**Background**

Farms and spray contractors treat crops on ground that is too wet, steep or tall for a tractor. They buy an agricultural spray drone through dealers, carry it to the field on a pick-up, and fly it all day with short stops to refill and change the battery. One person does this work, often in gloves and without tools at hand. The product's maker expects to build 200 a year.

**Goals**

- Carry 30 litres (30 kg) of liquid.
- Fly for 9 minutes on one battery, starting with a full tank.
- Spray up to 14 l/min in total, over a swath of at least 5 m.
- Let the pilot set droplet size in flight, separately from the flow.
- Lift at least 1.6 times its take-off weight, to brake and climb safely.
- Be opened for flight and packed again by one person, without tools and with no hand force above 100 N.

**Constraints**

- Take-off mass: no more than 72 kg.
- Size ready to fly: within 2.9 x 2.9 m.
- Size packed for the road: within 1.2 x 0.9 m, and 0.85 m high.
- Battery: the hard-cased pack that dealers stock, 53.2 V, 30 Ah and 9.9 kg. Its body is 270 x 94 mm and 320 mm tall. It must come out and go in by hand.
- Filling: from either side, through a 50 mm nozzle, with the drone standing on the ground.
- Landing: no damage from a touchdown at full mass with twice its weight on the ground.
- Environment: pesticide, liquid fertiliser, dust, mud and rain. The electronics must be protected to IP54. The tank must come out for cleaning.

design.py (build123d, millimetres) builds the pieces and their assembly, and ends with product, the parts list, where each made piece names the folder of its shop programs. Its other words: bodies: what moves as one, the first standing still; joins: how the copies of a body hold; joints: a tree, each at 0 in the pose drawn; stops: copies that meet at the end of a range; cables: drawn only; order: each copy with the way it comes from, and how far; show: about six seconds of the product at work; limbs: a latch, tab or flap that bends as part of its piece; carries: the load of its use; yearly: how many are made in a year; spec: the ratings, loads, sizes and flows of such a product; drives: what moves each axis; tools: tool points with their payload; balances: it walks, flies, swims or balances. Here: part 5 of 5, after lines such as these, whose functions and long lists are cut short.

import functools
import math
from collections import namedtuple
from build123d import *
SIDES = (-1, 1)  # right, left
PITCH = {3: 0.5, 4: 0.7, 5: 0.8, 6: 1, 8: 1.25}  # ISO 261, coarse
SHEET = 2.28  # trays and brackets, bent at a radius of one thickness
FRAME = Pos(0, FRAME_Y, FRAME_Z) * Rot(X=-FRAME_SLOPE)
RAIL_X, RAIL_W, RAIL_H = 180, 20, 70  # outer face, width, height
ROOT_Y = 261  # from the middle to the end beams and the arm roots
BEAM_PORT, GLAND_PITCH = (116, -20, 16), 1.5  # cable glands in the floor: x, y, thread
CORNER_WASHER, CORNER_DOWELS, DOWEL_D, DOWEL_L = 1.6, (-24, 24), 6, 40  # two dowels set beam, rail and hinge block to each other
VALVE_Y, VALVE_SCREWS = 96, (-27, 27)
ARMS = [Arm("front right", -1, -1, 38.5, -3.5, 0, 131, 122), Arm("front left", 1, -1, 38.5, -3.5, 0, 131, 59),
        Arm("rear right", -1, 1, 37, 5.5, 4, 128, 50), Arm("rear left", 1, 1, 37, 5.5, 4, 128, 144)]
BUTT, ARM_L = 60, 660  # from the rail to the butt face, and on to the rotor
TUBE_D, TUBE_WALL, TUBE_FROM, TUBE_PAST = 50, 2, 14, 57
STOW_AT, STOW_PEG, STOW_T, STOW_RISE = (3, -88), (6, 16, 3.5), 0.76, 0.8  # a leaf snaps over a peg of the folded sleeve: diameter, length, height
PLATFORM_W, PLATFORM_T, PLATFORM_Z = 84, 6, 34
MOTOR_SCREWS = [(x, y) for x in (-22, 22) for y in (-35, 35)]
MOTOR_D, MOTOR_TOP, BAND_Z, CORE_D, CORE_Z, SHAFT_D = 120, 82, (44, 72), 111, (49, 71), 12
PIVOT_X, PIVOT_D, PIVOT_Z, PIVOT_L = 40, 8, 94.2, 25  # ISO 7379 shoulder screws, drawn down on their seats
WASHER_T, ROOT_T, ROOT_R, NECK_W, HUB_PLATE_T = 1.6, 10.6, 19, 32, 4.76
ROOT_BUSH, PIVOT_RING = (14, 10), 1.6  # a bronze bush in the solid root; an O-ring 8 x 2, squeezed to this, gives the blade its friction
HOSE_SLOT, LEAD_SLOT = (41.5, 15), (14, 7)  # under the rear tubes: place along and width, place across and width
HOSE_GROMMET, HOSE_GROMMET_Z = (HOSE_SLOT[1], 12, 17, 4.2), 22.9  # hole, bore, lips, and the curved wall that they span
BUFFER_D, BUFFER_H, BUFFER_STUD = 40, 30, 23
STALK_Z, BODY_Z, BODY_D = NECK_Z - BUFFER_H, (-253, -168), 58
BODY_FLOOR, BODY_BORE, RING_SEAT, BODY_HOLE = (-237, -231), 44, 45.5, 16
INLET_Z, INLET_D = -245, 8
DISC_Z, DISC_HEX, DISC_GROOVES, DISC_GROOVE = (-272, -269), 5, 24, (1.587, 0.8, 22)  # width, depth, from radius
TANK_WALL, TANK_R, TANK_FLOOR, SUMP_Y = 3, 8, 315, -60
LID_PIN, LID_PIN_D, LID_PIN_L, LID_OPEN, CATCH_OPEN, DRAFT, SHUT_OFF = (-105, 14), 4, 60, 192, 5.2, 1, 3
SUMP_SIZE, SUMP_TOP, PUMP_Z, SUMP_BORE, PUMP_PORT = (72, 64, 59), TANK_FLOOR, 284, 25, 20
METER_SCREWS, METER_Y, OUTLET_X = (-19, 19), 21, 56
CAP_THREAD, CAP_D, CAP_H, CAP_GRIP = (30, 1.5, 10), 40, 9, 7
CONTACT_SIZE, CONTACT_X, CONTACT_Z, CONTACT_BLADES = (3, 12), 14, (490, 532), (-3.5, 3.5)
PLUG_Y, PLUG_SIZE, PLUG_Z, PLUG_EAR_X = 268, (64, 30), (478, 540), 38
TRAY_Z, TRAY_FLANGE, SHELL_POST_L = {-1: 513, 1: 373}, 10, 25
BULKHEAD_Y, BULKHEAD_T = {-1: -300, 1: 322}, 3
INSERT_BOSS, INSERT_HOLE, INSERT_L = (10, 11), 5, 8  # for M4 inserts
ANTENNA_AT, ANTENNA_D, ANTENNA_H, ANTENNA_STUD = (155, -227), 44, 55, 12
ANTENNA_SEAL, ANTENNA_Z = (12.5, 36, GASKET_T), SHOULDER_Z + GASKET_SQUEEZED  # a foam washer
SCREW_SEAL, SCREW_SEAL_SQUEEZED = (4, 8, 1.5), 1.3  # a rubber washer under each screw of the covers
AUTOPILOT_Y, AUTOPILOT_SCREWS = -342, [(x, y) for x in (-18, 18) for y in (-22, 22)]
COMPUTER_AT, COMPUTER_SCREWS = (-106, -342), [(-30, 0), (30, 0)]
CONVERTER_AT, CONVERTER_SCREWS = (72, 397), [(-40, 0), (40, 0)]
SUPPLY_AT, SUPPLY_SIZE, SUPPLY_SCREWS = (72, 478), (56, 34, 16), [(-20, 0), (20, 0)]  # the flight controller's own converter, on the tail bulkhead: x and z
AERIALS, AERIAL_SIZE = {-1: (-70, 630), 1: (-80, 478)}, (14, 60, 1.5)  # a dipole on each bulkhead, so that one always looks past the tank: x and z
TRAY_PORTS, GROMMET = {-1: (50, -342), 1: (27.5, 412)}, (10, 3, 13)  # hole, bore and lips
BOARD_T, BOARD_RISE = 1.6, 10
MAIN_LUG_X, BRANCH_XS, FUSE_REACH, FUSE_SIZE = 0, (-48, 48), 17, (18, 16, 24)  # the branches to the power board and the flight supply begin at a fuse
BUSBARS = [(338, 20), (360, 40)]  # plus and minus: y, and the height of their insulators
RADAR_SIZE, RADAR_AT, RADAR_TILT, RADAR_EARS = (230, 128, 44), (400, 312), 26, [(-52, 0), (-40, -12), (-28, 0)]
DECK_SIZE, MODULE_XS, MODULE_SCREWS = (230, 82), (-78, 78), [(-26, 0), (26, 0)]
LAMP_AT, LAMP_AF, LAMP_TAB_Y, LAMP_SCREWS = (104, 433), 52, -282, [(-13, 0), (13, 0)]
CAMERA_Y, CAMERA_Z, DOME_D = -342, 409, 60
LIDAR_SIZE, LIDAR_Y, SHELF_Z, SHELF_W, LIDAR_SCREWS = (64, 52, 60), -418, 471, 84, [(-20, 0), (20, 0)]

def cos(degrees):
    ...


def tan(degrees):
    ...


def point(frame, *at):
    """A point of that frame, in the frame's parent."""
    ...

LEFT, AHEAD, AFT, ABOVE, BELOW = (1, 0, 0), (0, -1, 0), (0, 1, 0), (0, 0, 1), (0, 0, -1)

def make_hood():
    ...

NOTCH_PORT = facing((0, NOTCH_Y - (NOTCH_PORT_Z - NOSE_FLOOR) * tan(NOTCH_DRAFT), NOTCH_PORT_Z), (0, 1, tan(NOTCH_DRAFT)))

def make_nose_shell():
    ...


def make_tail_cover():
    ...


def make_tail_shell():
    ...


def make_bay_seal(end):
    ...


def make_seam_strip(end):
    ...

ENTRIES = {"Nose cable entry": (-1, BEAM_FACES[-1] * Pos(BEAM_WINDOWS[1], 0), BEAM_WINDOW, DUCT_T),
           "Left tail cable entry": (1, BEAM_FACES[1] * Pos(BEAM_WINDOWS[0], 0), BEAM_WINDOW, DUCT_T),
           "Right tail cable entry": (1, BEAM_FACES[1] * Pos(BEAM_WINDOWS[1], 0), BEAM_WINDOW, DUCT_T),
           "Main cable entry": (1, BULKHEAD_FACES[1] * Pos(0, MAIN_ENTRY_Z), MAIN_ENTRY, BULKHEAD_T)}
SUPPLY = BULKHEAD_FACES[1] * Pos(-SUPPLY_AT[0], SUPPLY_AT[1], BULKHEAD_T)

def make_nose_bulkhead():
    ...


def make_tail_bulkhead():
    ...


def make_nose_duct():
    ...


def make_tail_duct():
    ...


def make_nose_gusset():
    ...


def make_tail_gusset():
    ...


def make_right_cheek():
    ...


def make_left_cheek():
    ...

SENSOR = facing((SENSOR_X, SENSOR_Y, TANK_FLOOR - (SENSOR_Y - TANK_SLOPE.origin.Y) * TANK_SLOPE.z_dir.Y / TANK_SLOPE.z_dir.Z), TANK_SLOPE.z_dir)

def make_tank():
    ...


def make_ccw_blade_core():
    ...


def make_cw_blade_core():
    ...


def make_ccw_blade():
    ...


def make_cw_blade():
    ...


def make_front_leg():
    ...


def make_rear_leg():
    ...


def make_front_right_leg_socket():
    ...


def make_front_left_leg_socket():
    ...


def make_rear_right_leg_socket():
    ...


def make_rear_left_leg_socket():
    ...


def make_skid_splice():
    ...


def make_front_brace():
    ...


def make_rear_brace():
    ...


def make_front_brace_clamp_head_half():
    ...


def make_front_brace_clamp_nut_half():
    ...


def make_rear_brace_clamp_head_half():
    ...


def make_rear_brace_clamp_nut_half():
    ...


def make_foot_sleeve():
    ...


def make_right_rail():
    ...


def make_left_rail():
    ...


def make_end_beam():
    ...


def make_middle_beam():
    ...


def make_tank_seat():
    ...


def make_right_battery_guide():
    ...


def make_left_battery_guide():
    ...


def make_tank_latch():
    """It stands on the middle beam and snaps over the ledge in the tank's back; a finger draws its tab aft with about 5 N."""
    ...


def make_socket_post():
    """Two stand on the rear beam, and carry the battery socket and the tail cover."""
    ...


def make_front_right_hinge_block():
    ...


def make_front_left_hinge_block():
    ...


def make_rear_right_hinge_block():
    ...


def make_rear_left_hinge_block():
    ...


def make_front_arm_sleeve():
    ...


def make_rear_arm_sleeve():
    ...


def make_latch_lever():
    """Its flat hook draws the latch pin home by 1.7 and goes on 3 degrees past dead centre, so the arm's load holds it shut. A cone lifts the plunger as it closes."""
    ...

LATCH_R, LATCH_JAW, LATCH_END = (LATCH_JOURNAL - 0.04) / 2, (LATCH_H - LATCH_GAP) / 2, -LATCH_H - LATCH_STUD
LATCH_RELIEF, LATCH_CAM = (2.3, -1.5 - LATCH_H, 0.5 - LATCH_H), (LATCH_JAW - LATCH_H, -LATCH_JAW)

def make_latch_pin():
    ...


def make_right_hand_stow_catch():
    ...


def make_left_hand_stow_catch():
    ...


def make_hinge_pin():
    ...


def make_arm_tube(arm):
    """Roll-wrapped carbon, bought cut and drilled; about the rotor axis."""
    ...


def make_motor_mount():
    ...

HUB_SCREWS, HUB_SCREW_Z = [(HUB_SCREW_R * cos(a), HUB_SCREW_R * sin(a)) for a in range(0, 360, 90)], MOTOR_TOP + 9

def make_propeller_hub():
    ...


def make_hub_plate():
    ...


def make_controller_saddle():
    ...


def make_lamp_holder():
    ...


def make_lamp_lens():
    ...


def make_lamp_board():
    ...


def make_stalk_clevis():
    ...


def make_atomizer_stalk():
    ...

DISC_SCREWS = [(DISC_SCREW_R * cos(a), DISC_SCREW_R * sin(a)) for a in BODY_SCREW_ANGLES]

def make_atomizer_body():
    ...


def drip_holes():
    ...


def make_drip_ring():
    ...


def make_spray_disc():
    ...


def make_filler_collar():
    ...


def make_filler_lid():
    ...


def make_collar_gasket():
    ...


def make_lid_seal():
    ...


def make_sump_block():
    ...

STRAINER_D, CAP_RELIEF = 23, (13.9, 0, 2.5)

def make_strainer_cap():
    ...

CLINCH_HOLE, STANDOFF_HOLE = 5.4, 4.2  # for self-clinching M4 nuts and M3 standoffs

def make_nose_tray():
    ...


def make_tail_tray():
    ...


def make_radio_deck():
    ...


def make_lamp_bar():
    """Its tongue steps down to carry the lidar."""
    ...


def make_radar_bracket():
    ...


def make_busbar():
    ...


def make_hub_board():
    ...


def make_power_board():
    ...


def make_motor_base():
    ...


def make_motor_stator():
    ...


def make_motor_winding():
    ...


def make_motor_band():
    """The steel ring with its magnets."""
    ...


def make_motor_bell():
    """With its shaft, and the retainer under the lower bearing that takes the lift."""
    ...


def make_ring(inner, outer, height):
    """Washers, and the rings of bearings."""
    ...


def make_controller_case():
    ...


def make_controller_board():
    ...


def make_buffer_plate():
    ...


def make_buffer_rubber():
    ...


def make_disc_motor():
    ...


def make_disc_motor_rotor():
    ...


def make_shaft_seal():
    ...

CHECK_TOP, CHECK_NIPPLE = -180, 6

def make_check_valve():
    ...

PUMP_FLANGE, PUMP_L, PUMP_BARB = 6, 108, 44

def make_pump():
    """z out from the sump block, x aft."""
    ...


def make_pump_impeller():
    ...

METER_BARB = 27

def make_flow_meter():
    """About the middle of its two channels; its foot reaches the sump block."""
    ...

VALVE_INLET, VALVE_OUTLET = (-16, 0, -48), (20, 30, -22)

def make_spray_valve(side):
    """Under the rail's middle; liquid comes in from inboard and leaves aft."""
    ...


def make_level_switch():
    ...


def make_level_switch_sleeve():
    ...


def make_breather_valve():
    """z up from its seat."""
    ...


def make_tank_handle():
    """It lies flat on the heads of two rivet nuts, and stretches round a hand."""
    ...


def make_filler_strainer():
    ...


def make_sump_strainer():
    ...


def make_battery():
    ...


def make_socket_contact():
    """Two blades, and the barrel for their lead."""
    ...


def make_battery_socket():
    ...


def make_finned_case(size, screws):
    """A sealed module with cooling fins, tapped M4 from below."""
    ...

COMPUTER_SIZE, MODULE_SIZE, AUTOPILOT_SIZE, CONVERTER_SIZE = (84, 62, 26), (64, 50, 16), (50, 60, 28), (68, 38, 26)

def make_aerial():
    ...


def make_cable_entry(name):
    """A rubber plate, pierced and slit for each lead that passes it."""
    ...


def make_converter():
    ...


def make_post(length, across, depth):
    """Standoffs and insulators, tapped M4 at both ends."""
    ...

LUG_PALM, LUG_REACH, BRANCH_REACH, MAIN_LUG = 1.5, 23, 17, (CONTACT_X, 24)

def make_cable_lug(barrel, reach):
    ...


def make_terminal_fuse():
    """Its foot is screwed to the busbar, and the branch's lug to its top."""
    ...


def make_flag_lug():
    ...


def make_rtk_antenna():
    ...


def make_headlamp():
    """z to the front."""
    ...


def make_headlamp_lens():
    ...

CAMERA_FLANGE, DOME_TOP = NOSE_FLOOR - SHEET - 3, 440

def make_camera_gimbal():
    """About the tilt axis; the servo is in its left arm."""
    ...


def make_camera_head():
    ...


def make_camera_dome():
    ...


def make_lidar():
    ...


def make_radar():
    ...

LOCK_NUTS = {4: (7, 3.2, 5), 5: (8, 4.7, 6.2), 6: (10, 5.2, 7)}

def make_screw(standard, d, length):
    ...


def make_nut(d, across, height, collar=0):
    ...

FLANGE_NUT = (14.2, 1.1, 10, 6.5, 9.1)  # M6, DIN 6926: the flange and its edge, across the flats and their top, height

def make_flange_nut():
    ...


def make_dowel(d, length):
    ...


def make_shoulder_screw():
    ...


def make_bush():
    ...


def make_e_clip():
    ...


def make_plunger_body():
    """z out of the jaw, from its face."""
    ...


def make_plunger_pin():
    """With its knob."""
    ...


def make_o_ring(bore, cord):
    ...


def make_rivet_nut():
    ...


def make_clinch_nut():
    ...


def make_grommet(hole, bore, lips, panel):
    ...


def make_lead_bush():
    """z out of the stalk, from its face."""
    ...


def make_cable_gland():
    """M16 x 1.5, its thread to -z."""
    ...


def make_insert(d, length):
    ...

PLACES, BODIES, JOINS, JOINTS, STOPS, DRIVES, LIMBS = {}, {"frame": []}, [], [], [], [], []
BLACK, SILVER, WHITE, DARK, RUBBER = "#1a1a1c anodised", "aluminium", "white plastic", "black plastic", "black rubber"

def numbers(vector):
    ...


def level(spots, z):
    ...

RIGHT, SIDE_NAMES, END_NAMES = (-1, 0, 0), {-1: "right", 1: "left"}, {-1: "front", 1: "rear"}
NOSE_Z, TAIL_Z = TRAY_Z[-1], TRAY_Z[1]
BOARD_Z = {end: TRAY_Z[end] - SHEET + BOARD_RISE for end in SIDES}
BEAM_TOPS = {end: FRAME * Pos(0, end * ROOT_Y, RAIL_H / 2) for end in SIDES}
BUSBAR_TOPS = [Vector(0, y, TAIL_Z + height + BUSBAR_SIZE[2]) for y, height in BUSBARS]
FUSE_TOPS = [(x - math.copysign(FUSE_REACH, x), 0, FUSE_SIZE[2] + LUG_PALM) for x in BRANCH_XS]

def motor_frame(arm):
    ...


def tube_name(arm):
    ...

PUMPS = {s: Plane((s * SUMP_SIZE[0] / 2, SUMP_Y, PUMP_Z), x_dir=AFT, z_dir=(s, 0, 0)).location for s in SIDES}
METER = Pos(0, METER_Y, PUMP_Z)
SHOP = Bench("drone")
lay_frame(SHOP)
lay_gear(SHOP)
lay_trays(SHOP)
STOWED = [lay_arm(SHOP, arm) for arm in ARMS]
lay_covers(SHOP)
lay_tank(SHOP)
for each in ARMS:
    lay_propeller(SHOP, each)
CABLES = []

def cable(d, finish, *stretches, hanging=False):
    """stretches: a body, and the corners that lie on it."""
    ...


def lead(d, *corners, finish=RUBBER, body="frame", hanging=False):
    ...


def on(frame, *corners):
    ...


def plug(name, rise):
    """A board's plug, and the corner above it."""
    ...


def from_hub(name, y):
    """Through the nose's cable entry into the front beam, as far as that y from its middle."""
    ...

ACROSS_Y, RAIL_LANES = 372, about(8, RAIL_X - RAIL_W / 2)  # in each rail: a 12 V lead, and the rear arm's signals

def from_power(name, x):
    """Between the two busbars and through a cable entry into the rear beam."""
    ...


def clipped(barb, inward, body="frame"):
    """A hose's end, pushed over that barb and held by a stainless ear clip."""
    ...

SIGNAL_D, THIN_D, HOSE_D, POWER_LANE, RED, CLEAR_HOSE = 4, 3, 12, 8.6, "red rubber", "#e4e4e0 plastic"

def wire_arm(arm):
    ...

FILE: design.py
def wire_frame():
    for pole, finish, top, name in zip(SIDES, (RED, RUBBER), BUSBAR_TOPS, ("plus", "minus")):
        x, z = -pole * CONTACT_X, CONTACT_Z[0]
        lead(11, (x, PLUG_Y + PLUG_SIZE[1] / 2, z), (x, top.Y, z), (x, top.Y, top.Z + MAIN_LUG[1]), finish=finish)
        if pole < 0:
            board, supply = ([top + (x + math.copysign(reach, x), 0, FUSE_SIZE[2] + 3) for reach in (BRANCH_REACH, BRANCH_REACH + 14)] for x, _, _ in FUSE_TOPS)
            board.append(board[-1] + (0, 34, 8))
        else:
            board, supply = ([top + (x, reach, 3) for reach in reaches] for x, reaches in zip(BRANCH_XS, ((BRANCH_REACH,), (BRANCH_REACH, BRANCH_REACH + 12))))
        lead(SIGNAL_D, *board, *plug(("power", name), board[-1].Z - BOARD_Z[1] - BOARD_T)[::-1], finish=finish)
        terminal = point(SUPPLY, -8 * pole + 12, -SUPPLY_SIZE[1] / 2, SUPPLY_SIZE[2] / 2)
        lead(SIGNAL_D, *supply, *[supply[-1] + (0, 0, 22), terminal - (0, 0, 16)] * (pole > 0), *[terminal - (0, 0, 16)] * (pole < 0), terminal, finish=finish)
    foot, top = plug(("power", "battery"), CONTACT_Z[0] - BOARD_Z[1] - BOARD_T)
    lead(SIGNAL_D, foot, top, (0, 360, top.Z + 6), (0, PLUG_Y + PLUG_SIZE[1] / 2, top.Z + 6))
    foot, top = plug(("power", "converter"), 46)
    x = CONVERTER_AT[0] - CONVERTER_SIZE[0] / 2 + 4
    lead(5, foot, top, (x, top.Y, top.Z), (x, top.Y, BOARD_Z[1] + CONVERTER_SIZE[2]))
    foot, top = plug(("power", "radar"), 16)
    x, y = TRAY_PORTS[1]
    lead(THIN_D, foot, top, (x, y, top.Z), (x, y, RADAR_AT[1] + (y - RADAR_AT[0]) * tan(RADAR_TILT) + RADAR_SIZE[2] / 2 / cos(RADAR_TILT)))
    rail, y = RAIL_LANES[0], ROOT_Y - 6
    lead(5, *from_power("nose", -84), *on(FRAME, (-84, y, 0), (-rail, y, 0), (-rail, -y, 0)), *from_hub("supply", ROOT_Y - y)[::-1])
    output = point(SUPPLY, -12, -SUPPLY_SIZE[1] / 2, SUPPLY_SIZE[2] / 2)
    lead(SIGNAL_D, output, (output.X, output.Y, 434), (63, output.Y, 412), *on(FRAME, (63, ROOT_Y + 34, 0), (63, y, 0), (rail, y, 0), (rail, -y, 0), (110, -y, -6)), *from_hub("flight", ROOT_Y - y)[::-1])

    for name, s in (("radio", -1), ("RTK", 1)):
        end = s * (MODULE_XS[1] - MODULE_SIZE[0] / 2)
        lead(SIGNAL_D, *from_hub(name, -12), *on(BEAM_TOPS[-1], (10 * s, -12, -23), (10 * s, -12, 10), (end, -12, 10)))
    for end, y in zip(SIDES, (-8, 10)):  # coaxial, to the radio's two aerials
        x, z = AERIALS[end]
        socket = on(BEAM_TOPS[-1], *[(MODULE_XS[0] - MODULE_SIZE[0] / 2 - out, y, 10) for out in (0, 22)])
        aft = on(FRAME, (-132, y - ROOT_Y, 0), (RAIL_W / 2 - RAIL_X, y - ROOT_Y, 0), (RAIL_W / 2 - RAIL_X, ROOT_Y - 14, 0), (-120, ROOT_Y - 14, 0), (-120, ROOT_Y - 14, 62))
        lead(THIN_D, *socket, *aft * (end > 0), *[(x, BULKHEAD_Y[end] - end * out, z) for out in (20, AERIAL_SIZE[2])])
    for s in SIDES:
        stud, socket = Vector(s * ANTENNA_AT[0], ANTENNA_AT[1], ANTENNA_Z - ANTENNA_STUD), point(BEAM_TOPS[-1], MODULE_XS[1] + s * MODULE_SIZE[0] / 2, 0, 10)
        over = [stud - (0, 0, 16), (10, socket.Y, stud.Z - 16), socket - (20, 0, 0)] if s < 0 else [(stud.X, stud.Y, socket.Z)]
        lead(THIN_D, stud, *over, socket)
    for name in ("autopilot A", "autopilot B"):  # over the gusset
        foot, top = plug(("hub", name), 52)
        lead(5, foot, top, (AUTOPILOT_SIZE[0] / 2 - 5, top.Y, top.Z), (AUTOPILOT_SIZE[0] / 2 - 5, top.Y, NOSE_Z + AUTOPILOT_SIZE[2]))
    foot, top = plug(("hub", "computer"), 46)
    x = COMPUTER_AT[0] + COMPUTER_SIZE[0] / 2 - 6
    lead(SIGNAL_D, foot, top, (x, top.Y + 4, top.Z), (x, top.Y + 4, NOSE_Z + COMPUTER_SIZE[2]))
    foot, top = plug(("hub", "lidar"), 26)
    port = on(NOTCH_PORT, (0, 0, 12), (0, 0, -3.6))
    lead(THIN_D, foot, top, (24, port[0].Y, top.Z), port[0] + (12, 0, 0), *port)
    foot, top = plug(("hub", "camera"), 12)
    x, y = TRAY_PORTS[-1]
    lead(THIN_D, foot, top, (x, y, top.Z), (x, y, NOSE_Z - 16), (0, CAMERA_Y, NOSE_Z - 16), (0, CAMERA_Y, CAMERA_FLANGE + 3))
    (x, z), y = LAMP_AT, LAMP_TAB_Y - SHEET
    lead(THIN_D, *from_hub("headlamps", -14), point(FRAME, 88, -ROOT_Y - 14, -60), (x + 1.6, y + 22, z), (x + 1.6, y, z))
    lead(THIN_D, (x - 1.6, y, z), (x - 1.6, y + 16, z), (0, y + 8, z + 22), (-62, y + 12, z - 4), (-x, y + 16, z), (-x, y, z), hanging=True)


INLINE_PLUG = [(10, -42, -22), (17, -22, -1), (15, -1, 22), (10, 22, 42)]  # boot, socket, plug, boot: diameter, from, to


def inline_plug(a, b, scale=1, body="frame"):
    """A keyed IP67 plug and socket, moulded onto their leads, hang midway between two corners; gives the leads' ends."""
    middle, along = (Vector(a) + Vector(b)) / 2, (Vector(b) - Vector(a)).normalized() * scale
    for d, *ends in INLINE_PLUG:
        lead(round(d * scale), *(middle + along * end for end in ends), finish=DARK, body=body)
    return [a, middle + along * INLINE_PLUG[0][1]], [middle + along * INLINE_PLUG[-1][2], Vector(b)]


def wire_tank():
    x, y, _ = BEAM_PORT  # each gland has the insert for its one or two leads
    for s in SIDES:
        port = on(FRAME, *[(s * x, -ROOT_Y - y - 3 * (s < 0), z) for z in (-12, -36, -74)])
        valve = on(FRAME, *[(s * (RAIL_X - RAIL_W / 2 + VALVE_OUTLET[0]), VALVE_Y - back, -50) for back in (50, 19)])
        lead(SIGNAL_D, *from_hub(f"{SIDE_NAMES[s]} valve", -y - 4 - 8 * (s > 0)), *port, (s * 160, -190, 462), (s * 174, -115, 430), (s * 176, -45, 400), *valve, hanging=True)
    port = on(FRAME, (-x, -ROOT_Y - y + 2, 10), (-x, -ROOT_Y - y + 2, -36), (-x, -ROOT_Y - y + 2, -84))
    into, out = inline_plug((-172, -124, 438), (-158, -28, 318))
    lead(6, *from_hub("level", 4), *port, (-164, -196, 456), (-174, -156, 468), *into, hanging=True)
    cable(6, RUBBER, ("frame", out), ("tank", [(-146, 8, 288), (-112, 66, 300), *on(SENSOR, (0, 0, 36), (0, 0, 14))]), hanging=True)
    port = on(FRAME, (84, ROOT_Y + y, 2), (x, ROOT_Y + y, 2), (x, ROOT_Y + y, -90))
    meter = on(METER, (OUTLET_X + 60, 0, 0), (OUTLET_X + 12, 0, 0))
    into, out = inline_plug((150, 214, 324), (150, 90, 304))
    lead(6, *from_power("tank", 84), *port, *into)
    cable(THIN_D, RUBBER, ("frame", [p + Vector(0, 0, 2) for p in out]), ("tank", meter))
    for s, frame in PUMPS.items():
        under = on(METER, (OUTLET_X + 60, 0, -24), (-OUTLET_X - 40, 0, -24)) if s < 0 else []
        cable(SIGNAL_D, RUBBER, ("frame", [p + Vector(2 * s, 0, -1) for p in out]), ("tank", [*under, *on(frame, (40, 0, PUMP_L + 16), (0, 0, PUMP_L + 16), (0, 0, PUMP_L - 2))]))
        barbs = point(frame, PUMP_BARB, 0, OUTLET_X - SUMP_SIZE[0] / 2), point(METER, s * OUTLET_X, -METER_BARB, 0)
        lead(HOSE_D, *[clipped(barb, Vector(inward), "tank") for barb, inward in zip(barbs, (AHEAD, AFT))], body="tank")


for each in ARMS:
    wire_arm(each)
wire_frame()
wire_tank()

# ---------------------------------------------------------------- Parts list
PLATE, PROFILE, SHEET_ALLOY = "aluminium 6061-T6", "aluminium 6063-T6", "aluminium 5052-H32"
MADE = {
    "Hood": ("ASA", WHITE), "Nose shell": ("ASA", WHITE), "Tail cover": ("ASA", WHITE), "Tail shell": ("ASA", DARK), "Tank": ("HDPE", WHITE),
    "Left rail": (PROFILE, BLACK), "Right rail": (PROFILE, BLACK), "End beam": (PLATE, BLACK), "Middle beam": (PROFILE, BLACK), "Tank seat": ("rubber EPDM", RUBBER),
    **{name: ("acetal (POM)", DARK) for name in ("Left battery guide", "Right battery guide", "Tank latch")}, "Socket post": (PLATE, SILVER),
    **{f"{arm.name.capitalize()} {kind}": (PLATE, BLACK) for kind in ("hinge block", "leg socket") for arm in ARMS},
    **{f"{end} {kind}": made for end in ("Front", "Rear") for kind, made in (
        ("arm sleeve", (PLATE, BLACK)), ("leg", (PLATE, BLACK)), ("brace", (PLATE, BLACK)), ("brace clamp, head half", ("PA12", DARK)), ("brace clamp, nut half", ("PA12", DARK)))},
    "Skid splice": (PLATE, SILVER), "Foot sleeve": ("rubber EPDM", RUBBER), "Latch lever": (PLATE, BLACK), "Hinge pin": ("stainless steel 316", "stainless steel"),
    "Latch pin": ("stainless steel 420", "stainless steel"),
    **{f"{side}-hand stow catch": ("stainless spring steel 301", "stainless steel") for side in ("Left", "Right")},
    "Motor mount": (PROFILE, BLACK), "Controller saddle": (PLATE, BLACK), "Propeller hub": (PLATE, BLACK), "Hub plate": (PLATE, BLACK),
    **{f"{turn} {kind}": ("PA6-GF30", DARK) for turn in ("Anticlockwise", "Clockwise") for kind in ("blade", "blade core")},
    "Lamp holder": (PLATE, BLACK),
    "Green lens": ("PC", "#20e070 plastic"), "Red lens": ("PC", "#f03038 plastic"), "Green lamp board": ("FR4", WHITE), "Red lamp board": ("FR4", WHITE),
    "Stalk clevis": (PLATE, BLACK), "Atomizer stalk": (PLATE, BLACK), "Atomizer body": (PLATE, BLACK), "Drip ring": ("acetal (POM)", DARK), "Spray disc": ("acetal (POM)", DARK),
    "Filler collar": ("PA6-GF30", DARK), "Filler lid": ("PA6-GF30", DARK),  # glass-filled, they stay stiff when wet and swell alike
    "Collar gasket": ("foam", RUBBER), "Lid seal": ("foam", RUBBER),
    "Sump block": ("acetal (POM)", DARK), "Strainer cap": ("acetal (POM)", DARK),
    "Nose tray": (SHEET_ALLOY, SILVER), "Tail tray": (SHEET_ALLOY, SILVER), "Radio deck": (SHEET_ALLOY, SILVER), "Nose gusset": (PLATE, SILVER), "Tail gusset": (PLATE, SILVER),
    **{name: ("PA12", DARK) for name in ("Nose duct", "Tail duct", "Right cheek", "Left cheek")}, "Nose bulkhead": ("ASA", DARK), "Tail bulkhead": ("ASA", DARK),
    "Lamp bar": (SHEET_ALLOY, BLACK), "Radar bracket": (SHEET_ALLOY, BLACK), "Busbar": ("copper", "tin"), "Hub board": ("FR4", "green plastic"), "Power board": ("FR4", "green plastic")}
FOLDERS = {"Green lens": "lamp_lens", "Red lens": "lamp_lens"}


def thread(male, d, start, along, length, pitch=None):
    return {"male": male, "d": d, "pitch": pitch or PITCH[d], "from": numbers(start), "to": numbers(Vector(start) + Vector(along) * length)}


def tapped(d, spots, along, depth):
    return [thread(False, d, spot, along, depth) for spot in spots]


def unit(name, material, finish, grams, threads=None):
    return {"bought": name, "material": material, "finish": finish, "grams": grams, **({"threads": threads} if threads else {})}


def post(name, material, finish, grams, length, depth):
    return unit(name, material, finish, grams, [thread(False, 4, (0, 0, 0), ABOVE, depth), thread(False, 4, (0, 0, length), BELOW, depth)])


MOTOR = "brushless outrunner motor 11122, 85 KV, 14S, 11 N m lasting, 18 N m and 6500 W peak, IPX6, on two 6001 bearings"
CONTROLLER = "FOC speed controller 14S 150 A from the battery, 200 A peak a phase, PWM and CAN, with 12 V lamp output, IPX6"
BUFFER, PLUNGER = "rubber buffer mount 40 x 30 M8, two studs 23 mm", "small indexing plunger M8, pin 4, stroke 5, sprung 4 to 12 N, stainless"
DISC_DRIVE, PUMP = "sealed brushless motor 42 mm with driver, 14S 630 W, 0.4 N m, 15000 rpm", "brushless pump motor with driver and impeller head, 14S 200 W, 0.15 N m, 11000 rpm, 8 l/min, 2 bar"
CAMERA_UNIT, HEADLAMP = "FPV camera 12 V 3 W with tilt servo and dome", "headlamp 12 V 9 W, three LEDs, IP67"
LEVEL_SWITCH, SOCKET = "push-in level switch 16 mm with FKM sleeve, 5 V", "blind-mating battery socket 500 A, two floating blades a pole, four data pins"
BOUGHT = {
    **{tube_name(arm): unit(f"carbon tube 50 x 46 x {ARM_L - TUBE_FROM + TUBE_PAST}, cut and drilled, {tube_name(arm).lower()}", "carbon fibre", "#1c1c1e plastic", 330) for arm in ARMS},
    "Motor base": unit(MOTOR, "aluminium", BLACK, 175, tapped(5, level(MOTOR_SCREWS, PLATFORM_Z), ABOVE, 10.8)),
    "Motor stator": unit(MOTOR, "electrical steel", "steel", 585), "Motor winding": unit(MOTOR, "copper", "copper", 265),
    "Motor magnet ring": unit(MOTOR, "steel", "#b8b8bc paint", 238), "Motor bell": unit(MOTOR, "aluminium", BLACK, 150, tapped(5, level(HUB_SCREWS, MOTOR_TOP), BELOW, 8)),
    "Motor bearing outer ring": unit(MOTOR, "bearing steel", "steel", 14), "Motor bearing inner ring": unit(MOTOR, "bearing steel", "steel", 7),
    "Controller case": unit(CONTROLLER, "aluminium", BLACK, 260), "Controller board": unit(CONTROLLER, "FR4", "green paint", 120),
    "Hinge bush": unit("flanged plain bush 10 x 12 x 10, flange 18, plastic", "plastic", "dark grey plastic", 0.7),
    "Plunger body": unit(PLUNGER, "stainless steel 316", "stainless steel", 5, [thread(True, 8, (0, 0, 0), BELOW, LATCH_JAW - 0.3)]), "Plunger pin": unit(PLUNGER, "stainless steel", "blackened steel", 5),
    "Root bush": unit("plain bronze bush 8 x 14 x 10, ISO 4379", "bronze", "bronze", 9),
    "Shoulder screw": unit("shoulder screw 8 x 25, M6, ISO 7379, 12.9, zinc flake", "alloy steel 12.9", "zinc steel", 17, [thread(True, 6, (0, 0, -2.6), BELOW, 8.4)]),
    "Buffer plate": unit(BUFFER, "zinc steel", "blackened steel", 28, [thread(True, 8, (0, 0, 0), BELOW, BUFFER_STUD)]), "Buffer rubber": unit(BUFFER, "rubber", RUBBER, 37),
    "Disc motor": unit(DISC_DRIVE, "aluminium", BLACK, 205, tapped(3, level(DISC_SCREWS, BODY_FLOOR[1]), ABOVE, 5.5)),
    "Disc motor rotor": unit(DISC_DRIVE, "stainless steel", "stainless steel", 80, tapped(3, [(0, 0, DISC_Z[0] + 0.5)], ABOVE, 9)),
    "Shaft seal": unit("rotary shaft seal 6 x 16 x 7, type A, FKM", "rubber FKM", RUBBER, 2.7),
    "Check valve": unit("anti-drip check valve, 8 mm barb, stainless M8 nipple, 0.2 bar", "PP", DARK, 25, [thread(True, INLET_D, (BODY_D / 2, 0, INLET_Z), RIGHT, CHECK_NIPPLE)]),
    "Pump": unit(PUMP, "PP", DARK, 420), "Pump impeller": unit(PUMP, "stainless steel", "stainless steel", 110),
    "Flow meter": unit("two-channel electromagnetic flow meter with CAN node, 12 V 2 W, 8 mm barbs", "PP", DARK, 190),
    **{f"{name.capitalize()} spray valve": unit(f"solenoid valve 12 V 6 W, normally shut, 8 mm barbs, {name} hand", "PP", DARK, 190) for name in SIDE_NAMES.values()},
    "Level switch": unit(LEVEL_SWITCH, "PP", DARK, 16), "Level switch sleeve": unit(LEVEL_SWITCH, "rubber FKM", RUBBER, 3),
    "Filler strainer": unit("filler basket strainer, 50 mesh", "PP", "light grey plastic", 22), "Sump strainer": unit("tube strainer 23 x 56, 100 mesh", "stainless steel 316", "stainless steel", 9),
    "Rivet nut": unit("closed-end blind rivet nut M5, flat head with under-head seal, stainless", "stainless steel 316", "stainless steel", 2.7, [thread(False, 5, (0, 0, 1), BELOW, 15.5)]),
    "Battery": unit("hard-cased lithium battery pack 14S 53.2 V 30 Ah with protection, thermistors, fuse, power switch and CAN data", "aluminium", "#b4b4b6 paint", 9900),
    "Battery socket": unit(SOCKET, "PA6", DARK, 90), "Socket contact": unit(SOCKET, "copper", "gold", 46),
    "Autopilot": unit("autopilot with three IMUs on inner soft mounts, two supply inputs, two CAN buses, 5 V 3 W", "aluminium", "#e07020 paint", 95, tapped(4, level(AUTOPILOT_SCREWS, 0), ABOVE, 8)),
    "Flight supply": unit("DC converter 36-72 V to 12 V 3 A, potted", "aluminium", SILVER, 55, tapped(4, level(SUPPLY_SCREWS, 0), ABOVE, 8)),
    "Radio aerial": unit("self-adhesive dipole aerial 2.4 GHz, 60 x 14, with coaxial lead", "FR4", DARK, 4),
    **{f"{name} fuse": unit(f"terminal fuse {amps} A 80 V, M6", "PA6", DARK, 22, tapped(6, [(FUSE_REACH, 0, FUSE_SIZE[2])], BELOW, 10)) for name, amps in (("Power board", 40), ("Flight supply", 5))},

    **{name: unit(f"split cable entry grommet {size[0]} x {size[1]}, pierced as the {name.lower()}", "rubber EPDM", RUBBER, 14) for name, (_, _, size, _) in ENTRIES.items()},
    **{f"{name} bay seal": unit(f"closed-cell EPDM sponge edge channel 8.5 x 6 for 3 mm panels, {length} long", "foam", RUBBER, length / 100) for name, length in (("Nose", 1000), ("Tail", 800))},
    **{f"{name} seam strip": unit(f"self-adhesive EPDM strip 13 x 2, {length} long", "rubber EPDM", RUBBER, round(length / 32)) for name, length in (("Nose", 590), ("Tail", 480))},
    "Breather valve": unit("umbrella valve 14 mm, FKM, opens at 10 mbar", "rubber FKM", RUBBER, 0.3), "Tank handle": unit("flat strap handle 170 x 24, steel-cored rubber", "rubber", RUBBER, 22),
    "Companion computer": unit("companion computer 12 V 10 W", "aluminium", BLACK, 190, tapped(4, level(COMPUTER_SCREWS, 0), ABOVE, 8)),
    **{name: unit(text, "aluminium", BLACK, 70, tapped(4, level(MODULE_SCREWS, 0), ABOVE, 8))
       for name, text in (("RTK receiver", "dual-antenna RTK receiver 5 V 2 W"), ("Radio", "control and video radio 2.4 GHz, 12 V 4 W, two aerial sockets"))},
    "Converter": unit("DC converter 36-72 V to 12 V 10 A, potted", "aluminium", SILVER, 120),
    "RTK antenna": unit("helical RTK antenna, M12 stud", "ASA", WHITE, 45, [thread(True, 12, (0, 0, 0), BELOW, ANTENNA_STUD, 1)]),
    "Antenna seal": unit("sealing washer M12, 36 x 1.5, closed-cell EPDM foam", "foam", RUBBER, 0.3), "Screw seal": unit("sealing washer M4, 8 x 1.5, EPDM", "rubber EPDM", RUBBER, 0.07),
    "Antenna nut": unit("panel nut M12 x 1, 18 across flats", "brass", "nickel", 8, [thread(False, 12, (0, 0, 0), ABOVE, 6, 1)]),
    "Headlamp": unit(HEADLAMP, "aluminium", BLACK, 80, tapped(4, level(LAMP_SCREWS, 0), ABOVE, 8)), "Headlamp lens": unit(HEADLAMP, "PC", WHITE, 2),
    "Camera gimbal": unit(CAMERA_UNIT, "PA6", DARK, 140), "Camera head": unit(CAMERA_UNIT, "aluminium", BLACK, 35), "Camera dome": unit(CAMERA_UNIT, "PC", "clear", 20),
    "Lidar": unit("solid-state lidar 12 V 8 W", "aluminium", BLACK, 260, tapped(4, level(LIDAR_SCREWS, 0), ABOVE, 8)),
    "Radar": unit("terrain radar 24 GHz, 12 V 5 W", "PC", DARK, 620, [t for s in SIDES for t in tapped(4, [(s * RADAR_SIZE[0] / 2, y, z) for y, z in RADAR_EARS], (-s, 0, 0), 9)]),
    "Shell post": post("hexagon standoff M4 x 25, aluminium", "aluminium", SILVER, 2.3, SHELL_POST_L, 10),
    **{f"Insulator {height}": post(f"busbar insulator M4, {height} high", "polyester", "#a02820 plastic", height // 2, height, 8) for _, height in BUSBARS},
    **{name: unit(f"rubber grommet for a {d} mm hole", "rubber EPDM", RUBBER, d / 10) for name, d in (("Tray grommet", GROMMET[0]), ("Hose grommet", HOSE_GROMMET[0]))},
    "Lead bush": unit("push-in sealing bush for a 10 mm hole and a 4 mm lead", "rubber EPDM", RUBBER, 0.9),
    "Flange nut M6": unit("nylon-insert flange nut M6, DIN 6926, stainless", "stainless steel 316", "stainless steel", 4, [thread(False, 6, (0, 0, 0), ABOVE, FLANGE_NUT[-1])]),
    "Lid pin": unit("grooved pin 4 x 60, ISO 8740, stainless", "stainless steel 316", "stainless steel", 5.9),
    "Cable lug": unit("crimp lug 10 mm2, M6", "copper", "tin", 4), "Branch lug": unit("crimp lug 4 mm2, M6", "copper", "tin", 2), "Flag lug": unit("crimp flag lug 35 mm2, M6", "copper", "tin", 16)}
# Screws, nuts, pins and clips are stainless, but for the frame's M8 bolts and the blades' shoulder screws. A screw without a lock nut or
#   spring washer goes in with medium thread lock, unless it bears on PC or ASA, which that would craze.
STANDARD = {
    "Lock nut M4": "ISO10511 M4", "Lock nut M5": "ISO7040 M5", "Lock nut M6": "ISO7040 M6", "Washer M3": "ISO7089 M3", "Friction washer": "NYLON M8", **{f"Washer M{d}": f"ISO7089 M{d}" for d in (4, 8)},
    "Lens washer": "NYLON M3", "Lug washer": "DIN137 M6", "Cable gland": "GLAND M16", "Corner dowel": "ISO2338 6x40", "Stow peg": "ISO2338 6x16", "E-clip": "DIN6799 8", "Insert M4": "INSERT M4x8", "Insert M5": "INSERT M5x8", "Clinch nut M4": "CLINCH M4",
    "Standoff M3": "STANDOFF M3x10", **{name: "ORING " + name.split()[1] for name in PLACES if name.startswith("O-ring")},
    **{name: f"{standard} {name.split()[-1]}" for name in PLACES for kind, standard in (("Cap screw", "ISO4762"), ("Button screw", "ISO7380")) if name.startswith(kind)}}
PIECES = {**{name: {"folder": FOLDERS.get(name, name.lower().replace(",", "").replace(" ", "_").replace("-", "_")), "material": material, "finish": finish} for name, (material, finish) in MADE.items()},
          **BOUGHT, **{name: {"bought": code, **({"finish": "stainless steel"} if name.endswith(("dowel", "peg", "clip")) or name.startswith("Washer") or "screw" in name or "Lock" in name else {})} for name, code in STANDARD.items()}}
PIECES["Cap screw M8x45"].update(material="alloy steel 10.9", finish="zinc steel")
for name in PIECES:
    if name.startswith("O-ring"):
        PIECES[name]["material"] = "rubber FKM"
PIECES["Strainer cap"]["threads"] = [thread(True, CAP_THREAD[0], (0, 0, CAP_RELIEF[2]), ABOVE, CAP_THREAD[2] - CAP_RELIEF[2], CAP_THREAD[1])]
PIECES["Latch pin"]["threads"] = [thread(True, 6, (0, 0, LATCH_RELIEF[1]), BELOW, LATCH_RELIEF[1] - LATCH_END)]
PIECES["Sump block"]["threads"] = [thread(False, CAP_THREAD[0], (0, 0, -SUMP_SIZE[2]), ABOVE, CAP_THREAD[2] + 2, CAP_THREAD[1])]


def copies(name, piece):
    return [place * piece for place in PLACES[name]]


if __name__ == "__main__":
    assembly = Compound(children=[
        *copies("End beam", make_end_beam()),  # End beam
        *copies("Right rail", make_right_rail()),  # Right rail
        *copies("Left rail", make_left_rail()),  # Left rail
        *copies("Front right hinge block", make_front_right_hinge_block()),  # Front right hinge block
        *copies("Corner dowel", make_dowel(DOWEL_D, DOWEL_L)),  # Corner dowel
        *copies("Washer M8", make_ring(8.4, 16, CORNER_WASHER)),  # Washer M8
        *copies("Cap screw M8x45", make_screw("ISO4762", 8, 45)),  # Cap screw M8x45
        *copies("Front left hinge block", make_front_left_hinge_block()),  # Front left hinge block
        *copies("Rear right hinge block", make_rear_right_hinge_block()),  # Rear right hinge block
        *copies("Rear left hinge block", make_rear_left_hinge_block()),  # Rear left hinge block
        *copies("Cable gland", make_cable_gland()),  # Cable gland
        *copies("Middle beam", make_middle_beam()),  # Middle beam
        *copies("Tank latch", make_tank_latch()),  # Tank latch
        *copies("Right battery guide", make_right_battery_guide()),  # Right battery guide
        *copies("Left battery guide", make_left_battery_guide()),  # Left battery guide
        *copies("Insert M5", make_insert(5, 8)),  # Insert M5
        *copies("Button screw M5x10", make_screw("ISO7380", 5, 10)),  # Button screw M5x10
        *copies("Tank seat", make_tank_seat()),  # Tank seat
        *copies("Right spray valve", make_spray_valve(-1)),  # Right spray valve
        *copies("Cap screw M4x8", make_screw("ISO4762", 4, 8)),  # Cap screw M4x8
        *copies("Left spray valve", make_spray_valve(1)),  # Left spray valve
        *copies("Skid splice", make_skid_splice()),  # Skid splice
        *copies("Front leg", make_front_leg()),  # Front leg
        *copies("Foot sleeve", make_foot_sleeve()),  # Foot sleeve
        *copies("Cap screw M4x20", make_screw("ISO4762", 4, 20)),  # Cap screw M4x20
        *copies("Lock nut M4", make_nut(4, *LOCK_NUTS[4])),  # Lock nut M4
        *copies("Front right leg socket", make_front_right_leg_socket()),  # Front right leg socket
        *copies("Cap screw M5x45", make_screw("ISO4762", 5, 45)),  # Cap screw M5x45
        *copies("Rear leg", make_rear_leg()),  # Rear leg
        *copies("Rear right leg socket", make_rear_right_leg_socket()),  # Rear right leg socket
        *copies("Button screw M5x8", make_screw("ISO7380", 5, 8)),  # Button screw M5x8
        *copies("Cap screw M6x16", make_screw("ISO4762", 6, 16)),  # Cap screw M6x16
        *copies("Front left leg socket", make_front_left_leg_socket()),  # Front left leg socket
        *copies("Rear left leg socket", make_rear_left_leg_socket()),  # Rear left leg socket
        *copies("Front brace clamp, nut half", make_front_brace_clamp_nut_half()),  # Front brace clamp, nut half
        *copies("Front brace", make_front_brace()),  # Front brace
        *copies("Front brace clamp, head half", make_front_brace_clamp_head_half()),  # Front brace clamp, head half
        *copies("Cap screw M4x16", make_screw("ISO4762", 4, 16)),  # Cap screw M4x16
        *copies("Cap screw M4x35", make_screw("ISO4762", 4, 35)),  # Cap screw M4x35
        *copies("Rear brace clamp, nut half", make_rear_brace_clamp_nut_half()),  # Rear brace clamp, nut half
        *copies("Rear brace", make_rear_brace()),  # Rear brace
        *copies("Rear brace clamp, head half", make_rear_brace_clamp_head_half()),  # Rear brace clamp, head half
        *copies("Nose tray", make_nose_tray()),  # Nose tray
        *copies("Clinch nut M4", make_clinch_nut()),  # Clinch nut M4
        *copies("Tray grommet", make_grommet(*GROMMET, SHEET)),  # Tray grommet
        *copies("Standoff M3", make_ring(3, STANDOFF_HOLE, BOARD_RISE)),  # Standoff M3
        *copies("Hub board", make_hub_board()),  # Hub board
        *copies("Cap screw M3x6", make_screw("ISO4762", 3, 6)),  # Cap screw M3x6
        *copies("Shell post", make_post(SHELL_POST_L, 7, 10)),  # Shell post
        *copies("Button screw M4x8", make_screw("ISO7380", 4, 8)),  # Button screw M4x8
        *copies("Companion computer", make_finned_case(COMPUTER_SIZE, COMPUTER_SCREWS)),  # Companion computer
        *copies("Nose bulkhead", make_nose_bulkhead()),  # Nose bulkhead
        *copies("Tail bulkhead", make_tail_bulkhead()),  # Tail bulkhead
        *copies("Nose duct", make_nose_duct()),  # Nose duct
        *copies("Tail duct", make_tail_duct()),  # Tail duct
        *copies("Nose gusset", make_nose_gusset()),  # Nose gusset
        *copies("Tail gusset", make_tail_gusset()),  # Tail gusset
        *copies("Right cheek", make_right_cheek()),  # Right cheek
        *copies("Left cheek", make_left_cheek()),  # Left cheek
        *copies("Insert M4", make_insert(4, INSERT_L)),  # Insert M4
        *copies("Flight supply", make_finned_case(SUPPLY_SIZE, SUPPLY_SCREWS)),  # Flight supply
        *copies("Nose cable entry", make_cable_entry("Nose cable entry")),  # Nose cable entry
        *copies("Left tail cable entry", make_cable_entry("Left tail cable entry")),  # Left tail cable entry
        *copies("Right tail cable entry", make_cable_entry("Right tail cable entry")),  # Right tail cable entry
        *copies("Main cable entry", make_cable_entry("Main cable entry")),  # Main cable entry
        *copies("Radio aerial", make_aerial()),  # Radio aerial
        *copies("Nose bay seal", make_bay_seal(-1)),  # Nose bay seal
        *copies("Tail bay seal", make_bay_seal(1)),  # Tail bay seal
        *copies("Nose seam strip", make_seam_strip(-1)),  # Nose seam strip
        *copies("Tail seam strip", make_seam_strip(1)),  # Tail seam strip
        *copies("Button screw M4x6", make_screw("ISO7380", 4, 6)),  # Button screw M4x6
        *copies("Autopilot", make_finned_case(AUTOPILOT_SIZE, AUTOPILOT_SCREWS)),  # Autopilot
        *copies("Tail tray", make_tail_tray()),  # Tail tray
        *copies("Power board", make_power_board()),  # Power board
        *copies("Converter", make_converter()),  # Converter
        *copies("Insulator 20", make_post(BUSBARS[0][1], 15, 8)),  # Insulator 20
        *copies("Busbar", make_busbar()),  # Busbar
        *copies("Button screw M4x12", make_screw("ISO7380", 4, 12)),  # Button screw M4x12
        *copies("Cable lug", make_cable_lug(7.5, LUG_REACH)),  # Cable lug
        *copies("Branch lug", make_cable_lug(4.6, BRANCH_REACH)),  # Branch lug
        *copies("Power board fuse", make_terminal_fuse()),  # Power board fuse
        *copies("Flight supply fuse", make_terminal_fuse()),  # Flight supply fuse
        *copies("Flag lug", make_flag_lug()),  # Flag lug
        *copies("Lug washer", make_ring(6.4, 12, 0.5)),  # Lug washer
        *copies("Button screw M6x10", make_screw("ISO7380", 6, 10)),  # Button screw M6x10
        *copies("Insulator 40", make_post(BUSBARS[1][1], 15, 8)),  # Insulator 40
        *copies("Radio deck", make_radio_deck()),  # Radio deck
        *copies("Radio", make_finned_case(MODULE_SIZE, MODULE_SCREWS)),  # Radio
        *copies("RTK receiver", make_finned_case(MODULE_SIZE, MODULE_SCREWS)),  # RTK receiver
        *copies("Socket post", make_socket_post()),  # Socket post
        *copies("Battery socket", make_battery_socket()),  # Battery socket
        *copies("Socket contact", make_socket_contact()),  # Socket contact
        *copies("Cap screw M4x10", make_screw("ISO4762", 4, 10)),  # Cap screw M4x10
        *copies("Front arm tube", make_arm_tube(ARMS[0])),  # Front arm tube
        *copies("Front arm sleeve", make_front_arm_sleeve()),  # Front arm sleeve
        *copies("Hinge bush", make_bush()),  # Hinge bush
        *copies("Latch pin", make_latch_pin()),  # Latch pin
        *copies("Flange nut M6", make_flange_nut()),  # Flange nut M6
        *copies("Stow peg", make_dowel(*STOW_PEG[:2])),  # Stow peg
        *copies("Motor mount", make_motor_mount()),  # Motor mount
        *copies("Cap screw M5x16", make_screw("ISO4762", 5, 16)),  # Cap screw M5x16
        *copies("Motor stator", make_motor_stator()),  # Motor stator
        *copies("Motor base", make_motor_base()),  # Motor base
        *copies("Motor winding", make_motor_winding()),  # Motor winding
        *copies("Motor bearing outer ring", make_ring(22, 28, 8)),  # Motor bearing outer ring
        *copies("Motor magnet ring", make_motor_band()),  # Motor magnet ring
        *copies("Motor bell", make_motor_bell()),  # Motor bell
        *copies("Motor bearing inner ring", make_ring(12, 21.8, 8)),  # Motor bearing inner ring
        *copies("Controller case", make_controller_case()),  # Controller case
        *copies("Controller board", make_controller_board()),  # Controller board
        *copies("Controller saddle", make_controller_saddle()),  # Controller saddle
        *copies("Lamp holder", make_lamp_holder()),  # Lamp holder
        *copies("O-ring 40x1.5", make_o_ring(40, 1.5)),  # O-ring 40x1.5
        *copies("Green lamp board", make_lamp_board()),  # Green lamp board
        *copies("Green lens", make_lamp_lens()),  # Green lens
        *copies("Lens washer", make_ring(3.2, 7, 0.5)),  # Lens washer
        *copies("Cap screw M3x10", make_screw("ISO4762", 3, 10)),  # Cap screw M3x10
        *copies("Latch lever", make_latch_lever()),  # Latch lever
        *copies("Hinge pin", make_hinge_pin()),  # Hinge pin
        *copies("E-clip", make_e_clip()),  # E-clip
        *copies("Plunger body", make_plunger_body()),  # Plunger body
        *copies("Plunger pin", make_plunger_pin()),  # Plunger pin
        *copies("Washer M4", make_ring(4.3, 9, STOW_RISE)),  # Washer M4
        *copies("Right-hand stow catch", make_right_hand_stow_catch()),  # Right-hand stow catch
        *copies("Left-hand stow catch", make_left_hand_stow_catch()),  # Left-hand stow catch
        *copies("Rear right arm tube", make_arm_tube(ARMS[2])),  # Rear right arm tube
        *copies("Hose grommet", make_grommet(*HOSE_GROMMET)),  # Hose grommet
        *copies("Rear arm sleeve", make_rear_arm_sleeve()),  # Rear arm sleeve
        *copies("Red lamp board", make_lamp_board()),  # Red lamp board
        *copies("Red lens", make_lamp_lens()),  # Red lens
        *copies("Stalk clevis", make_stalk_clevis()),  # Stalk clevis
        *copies("Cap screw M5x35", make_screw("ISO4762", 5, 35)),  # Cap screw M5x35
        *copies("Lock nut M5", make_nut(5, *LOCK_NUTS[5])),  # Lock nut M5
        *copies("Buffer plate", make_buffer_plate()),  # Buffer plate
        *copies("Buffer rubber", make_buffer_rubber()),  # Buffer rubber
        *copies("Atomizer stalk", make_atomizer_stalk()),  # Atomizer stalk
        *copies("Lead bush", make_lead_bush()),  # Lead bush
        *copies("Atomizer body", make_atomizer_body()),  # Atomizer body
        *copies("Check valve", make_check_valve()),  # Check valve
        *copies("Disc motor", make_disc_motor()),  # Disc motor
        *copies("Disc motor rotor", make_disc_motor_rotor()),  # Disc motor rotor
        *copies("Drip ring", make_drip_ring()),  # Drip ring
        *copies("O-ring 43x1.5", make_o_ring(43, 1.5)),  # O-ring 43x1.5
        *copies("Shaft seal", make_shaft_seal()),  # Shaft seal
        *copies("Cap screw M3x30", make_screw("ISO4762", 3, 30)),  # Cap screw M3x30
        *copies("Spray disc", make_spray_disc()),  # Spray disc
        *copies("Washer M3", make_ring(3.2, 7, 0.5)),  # Washer M3
        *copies("Button screw M3x6", make_screw("ISO7380", 3, 6)),  # Button screw M3x6
        *copies("Button screw M3x12", make_screw("ISO7380", 3, 12)),  # Button screw M3x12
        *copies("Rear left arm tube", make_arm_tube(ARMS[3])),  # Rear left arm tube
        *copies("Nose shell", make_nose_shell()),  # Nose shell
        *copies("Lamp bar", make_lamp_bar()),  # Lamp bar
        *copies("Headlamp", make_headlamp()),  # Headlamp
        *copies("Headlamp lens", make_headlamp_lens()),  # Headlamp lens
        *copies("Camera gimbal", make_camera_gimbal()),  # Camera gimbal
        *copies("Camera head", make_camera_head()),  # Camera head
        *copies("Camera dome", make_camera_dome()),  # Camera dome
        *copies("Lidar", make_lidar()),  # Lidar
        *copies("Hood", make_hood()),  # Hood
        *copies("Antenna seal", make_ring(*ANTENNA_SEAL)),  # Antenna seal
        *copies("Screw seal", make_ring(*SCREW_SEAL)),  # Screw seal
        *copies("RTK antenna", make_rtk_antenna()),  # RTK antenna
        *copies("Antenna nut", make_nut(12, 18, 6)),  # Antenna nut
        *copies("Tail shell", make_tail_shell()),  # Tail shell
        *copies("Radar bracket", make_radar_bracket()),  # Radar bracket
        *copies("Button screw M4x10", make_screw("ISO7380", 4, 10)),  # Button screw M4x10
        *copies("Radar", make_radar()),  # Radar
        *copies("Tail cover", make_tail_cover()),  # Tail cover
        *copies("Tank", make_tank()),  # Tank
        *copies("Rivet nut", make_rivet_nut()),  # Rivet nut
        *copies("O-ring 32x4", make_o_ring(32, 4)),  # O-ring 32x4
        *copies("Breather valve", make_breather_valve()),  # Breather valve
        *copies("Tank handle", make_tank_handle()),  # Tank handle
        *copies("Sump block", make_sump_block()),  # Sump block
        *copies("Cap screw M5x70", make_screw("ISO4762", 5, 70)),  # Cap screw M5x70
        *copies("Strainer cap", make_strainer_cap()),  # Strainer cap
        *copies("O-ring 31x2", make_o_ring(31, 2)),  # O-ring 31x2
        *copies("Sump strainer", make_sump_strainer()),  # Sump strainer
        *copies("O-ring 20x2", make_o_ring(20, 2)),  # O-ring 20x2
        *copies("Pump", make_pump()),  # Pump
        *copies("Pump impeller", make_pump_impeller()),  # Pump impeller
        *copies("Flow meter", make_flow_meter()),  # Flow meter
        *copies("Cap screw M4x12", make_screw("ISO4762", 4, 12)),  # Cap screw M4x12
        *copies("Level switch", make_level_switch()),  # Level switch
        *copies("Level switch sleeve", make_level_switch_sleeve()),  # Level switch sleeve
        *copies("Collar gasket", make_collar_gasket()),  # Collar gasket
        *copies("Filler collar", make_filler_collar()),  # Filler collar
        *copies("Button screw M5x16", make_screw("ISO7380", 5, 16)),  # Button screw M5x16
        *copies("Filler strainer", make_filler_strainer()),  # Filler strainer
        *copies("Lid seal", make_lid_seal()),  # Lid seal
        *copies("Filler lid", make_filler_lid()),  # Filler lid
        *copies("Lid pin", make_dowel(LID_PIN_D, LID_PIN_L)),  # Lid pin
        *copies("Battery", make_battery()),  # Battery
        *copies("Propeller hub", make_propeller_hub()),  # Propeller hub
        *copies("Friction washer", make_ring(8.4, 16, WASHER_T)),  # Friction washer
        *copies("Anticlockwise blade", make_ccw_blade()),  # Anticlockwise blade
        *copies("Anticlockwise blade core", make_ccw_blade_core()),  # Anticlockwise blade core
        *copies("Hub plate", make_hub_plate()),  # Hub plate
        *copies("Root bush", make_ring(PIVOT_D + 0.05, *ROOT_BUSH)),  # Root bush
        *copies("O-ring 8x2", make_o_ring(8, 2)),  # O-ring 8x2
        *copies("Shoulder screw", make_shoulder_screw()),  # Shoulder screw
        *copies("Lock nut M6", make_nut(6, *LOCK_NUTS[6])),  # Lock nut M6
        *copies("Clockwise blade", make_cw_blade()),  # Clockwise blade
        *copies("Clockwise blade core", make_cw_blade_core()),  # Clockwise blade core
    ])

ROTORS = {f"{arm.name} rotor": 360 for arm in ARMS}
SPRAYING = {f"{side} {drive}": 1440 for side in SIDE_NAMES.values() for drive in ("disc", "pump")}
PARKED = {name: 4 * ROTORS[name] + turn % 360 for arm in STOWED for name, turn in arm.items() if name in ROTORS}
UNLATCHED = {name: turn for arm in STOWED for name, turn in arm.items() if name not in ROTORS}
SPRUNG = {name: 0 for name in UNLATCHED if name.endswith(("lock", "catch"))}
FOLDED = {end: {f"{arm.name} fold": arm.fold for arm in ARMS if arm.end == end} for end in SIDES}
FLOWS = [{"of": "water", "bar": 0.05, "in": [0, SUMP_Y, TANK_FLOOR + 20], "out": numbers(point(frame, PUMP_BARB - 3, 0, OUTLET_X - SUMP_SIZE[0] / 2)), "bore": 3} for frame in PUMPS.values()]
FLOWS += [{"of": "water", "bar": 0.5, "in": numbers(point(motor_frame(arm), HOSE_SLOT[0], 0, CHECK_TOP - 3)),
           "out": numbers(point(motor_frame(arm), drip_holes()[0].at + Vector(0, 0, 2))), "bore": 1} for arm in ARMS if arm.end > 0]

product = {
    "name": "Agricultural spray drone",
    "yearly": 200,
    "pieces": PIECES,
    "bodies": BODIES,
    "joins": JOINS,
    "joints": JOINTS,
    "stops": STOPS,
    "limbs": LIMBS,
    "drives": DRIVES,
    "balances": True,
    "tools": [{"on": "Tank-1", "at": [0, -40, 540], "payload_kg": 30}],
    "carries": [{"on": ["Tank-1"], "newtons": 295}],
    # 53.2 V, 200 A (500 A peak), from the battery with its fuse and switch: socket, 35 mm2 leads, two busbars, then 10 mm2 leads through each hinge
    #   to the four speed controllers (122 A each at peak). These drive the motors without sensors through 10 mm2 phase leads, and give 12 V to the lamp in their arm's tip.
    # 53.2 V, 32 A, through a 40 A terminal fuse and thin-walled 4 mm2 leads to the power board: a 15 A fuse and 1 mm2 cores for each disc motor, 10 A for both pumps, 4 A for the converter.
    #   Their drivers are built in.
    # Flight 12 V, 1 A, from the flight supply behind its own 5 A terminal fuse: on the hub board it feeds the radio and the first 5 V regulator (autopilot, RTK receiver).
    #   The working 12 V backs it through a diode.
    # Working 12 V, 6 A, from the converter: 1.5 A fuse for the radar and the flow meter, 8 A for the hub board. There each branch has a fuse of its own: computer, lidar,
    #   camera, each spray valve, the headlamps, and the second 5 V regulator (the autopilot's second input, and the level switch behind a resistor).
    # Each speed controller has a PWM line of its own. The flight CAN bus (250 kbit/s, ended at the hub of its star) backs these up, and joins autopilot, computer and RTK receiver.
    #   A second bus, behind PTC fuses, joins disc motors, pumps, flow meter, radar and the battery's data pins. The tank's leads part at two inline plugs.
    # The radio has a dipole under each cover, ahead of the tank and behind it.
    # The stop switch is on the remote control and disarms all drives; the battery's switch cuts the supply.
    "cables": CABLES,
    "order": SHOP.steps,
    "show": [{"light": True, "move": ROTORS, "seconds": 1},
             {"move": {**{name: 4 * turn for name, turn in ROTORS.items()}, **SPRAYING, "camera": 90}, "seconds": 3, "steady": True},
             {"move": {**PARKED, "camera": 0}, "seconds": 0.8}, {"light": False, "move": {name: UNLATCHED[name] for name in SPRUNG}, "seconds": 0.3}, {"move": UNLATCHED, "seconds": 0.7},
             {"move": FOLDED[1], "seconds": 1}, {"move": FOLDED[-1], "seconds": 1}, {"move": SPRUNG, "seconds": 0.3}],
    # Bulkheads, their edge seals, seam strips and grommets close both bays, and their boards are varnished; the units outside them are sealed ones
    "spec": {"grams": 48100, "volts": 53.2, "ip": 54, "run_hours": 0.15, "flows": FLOWS}}
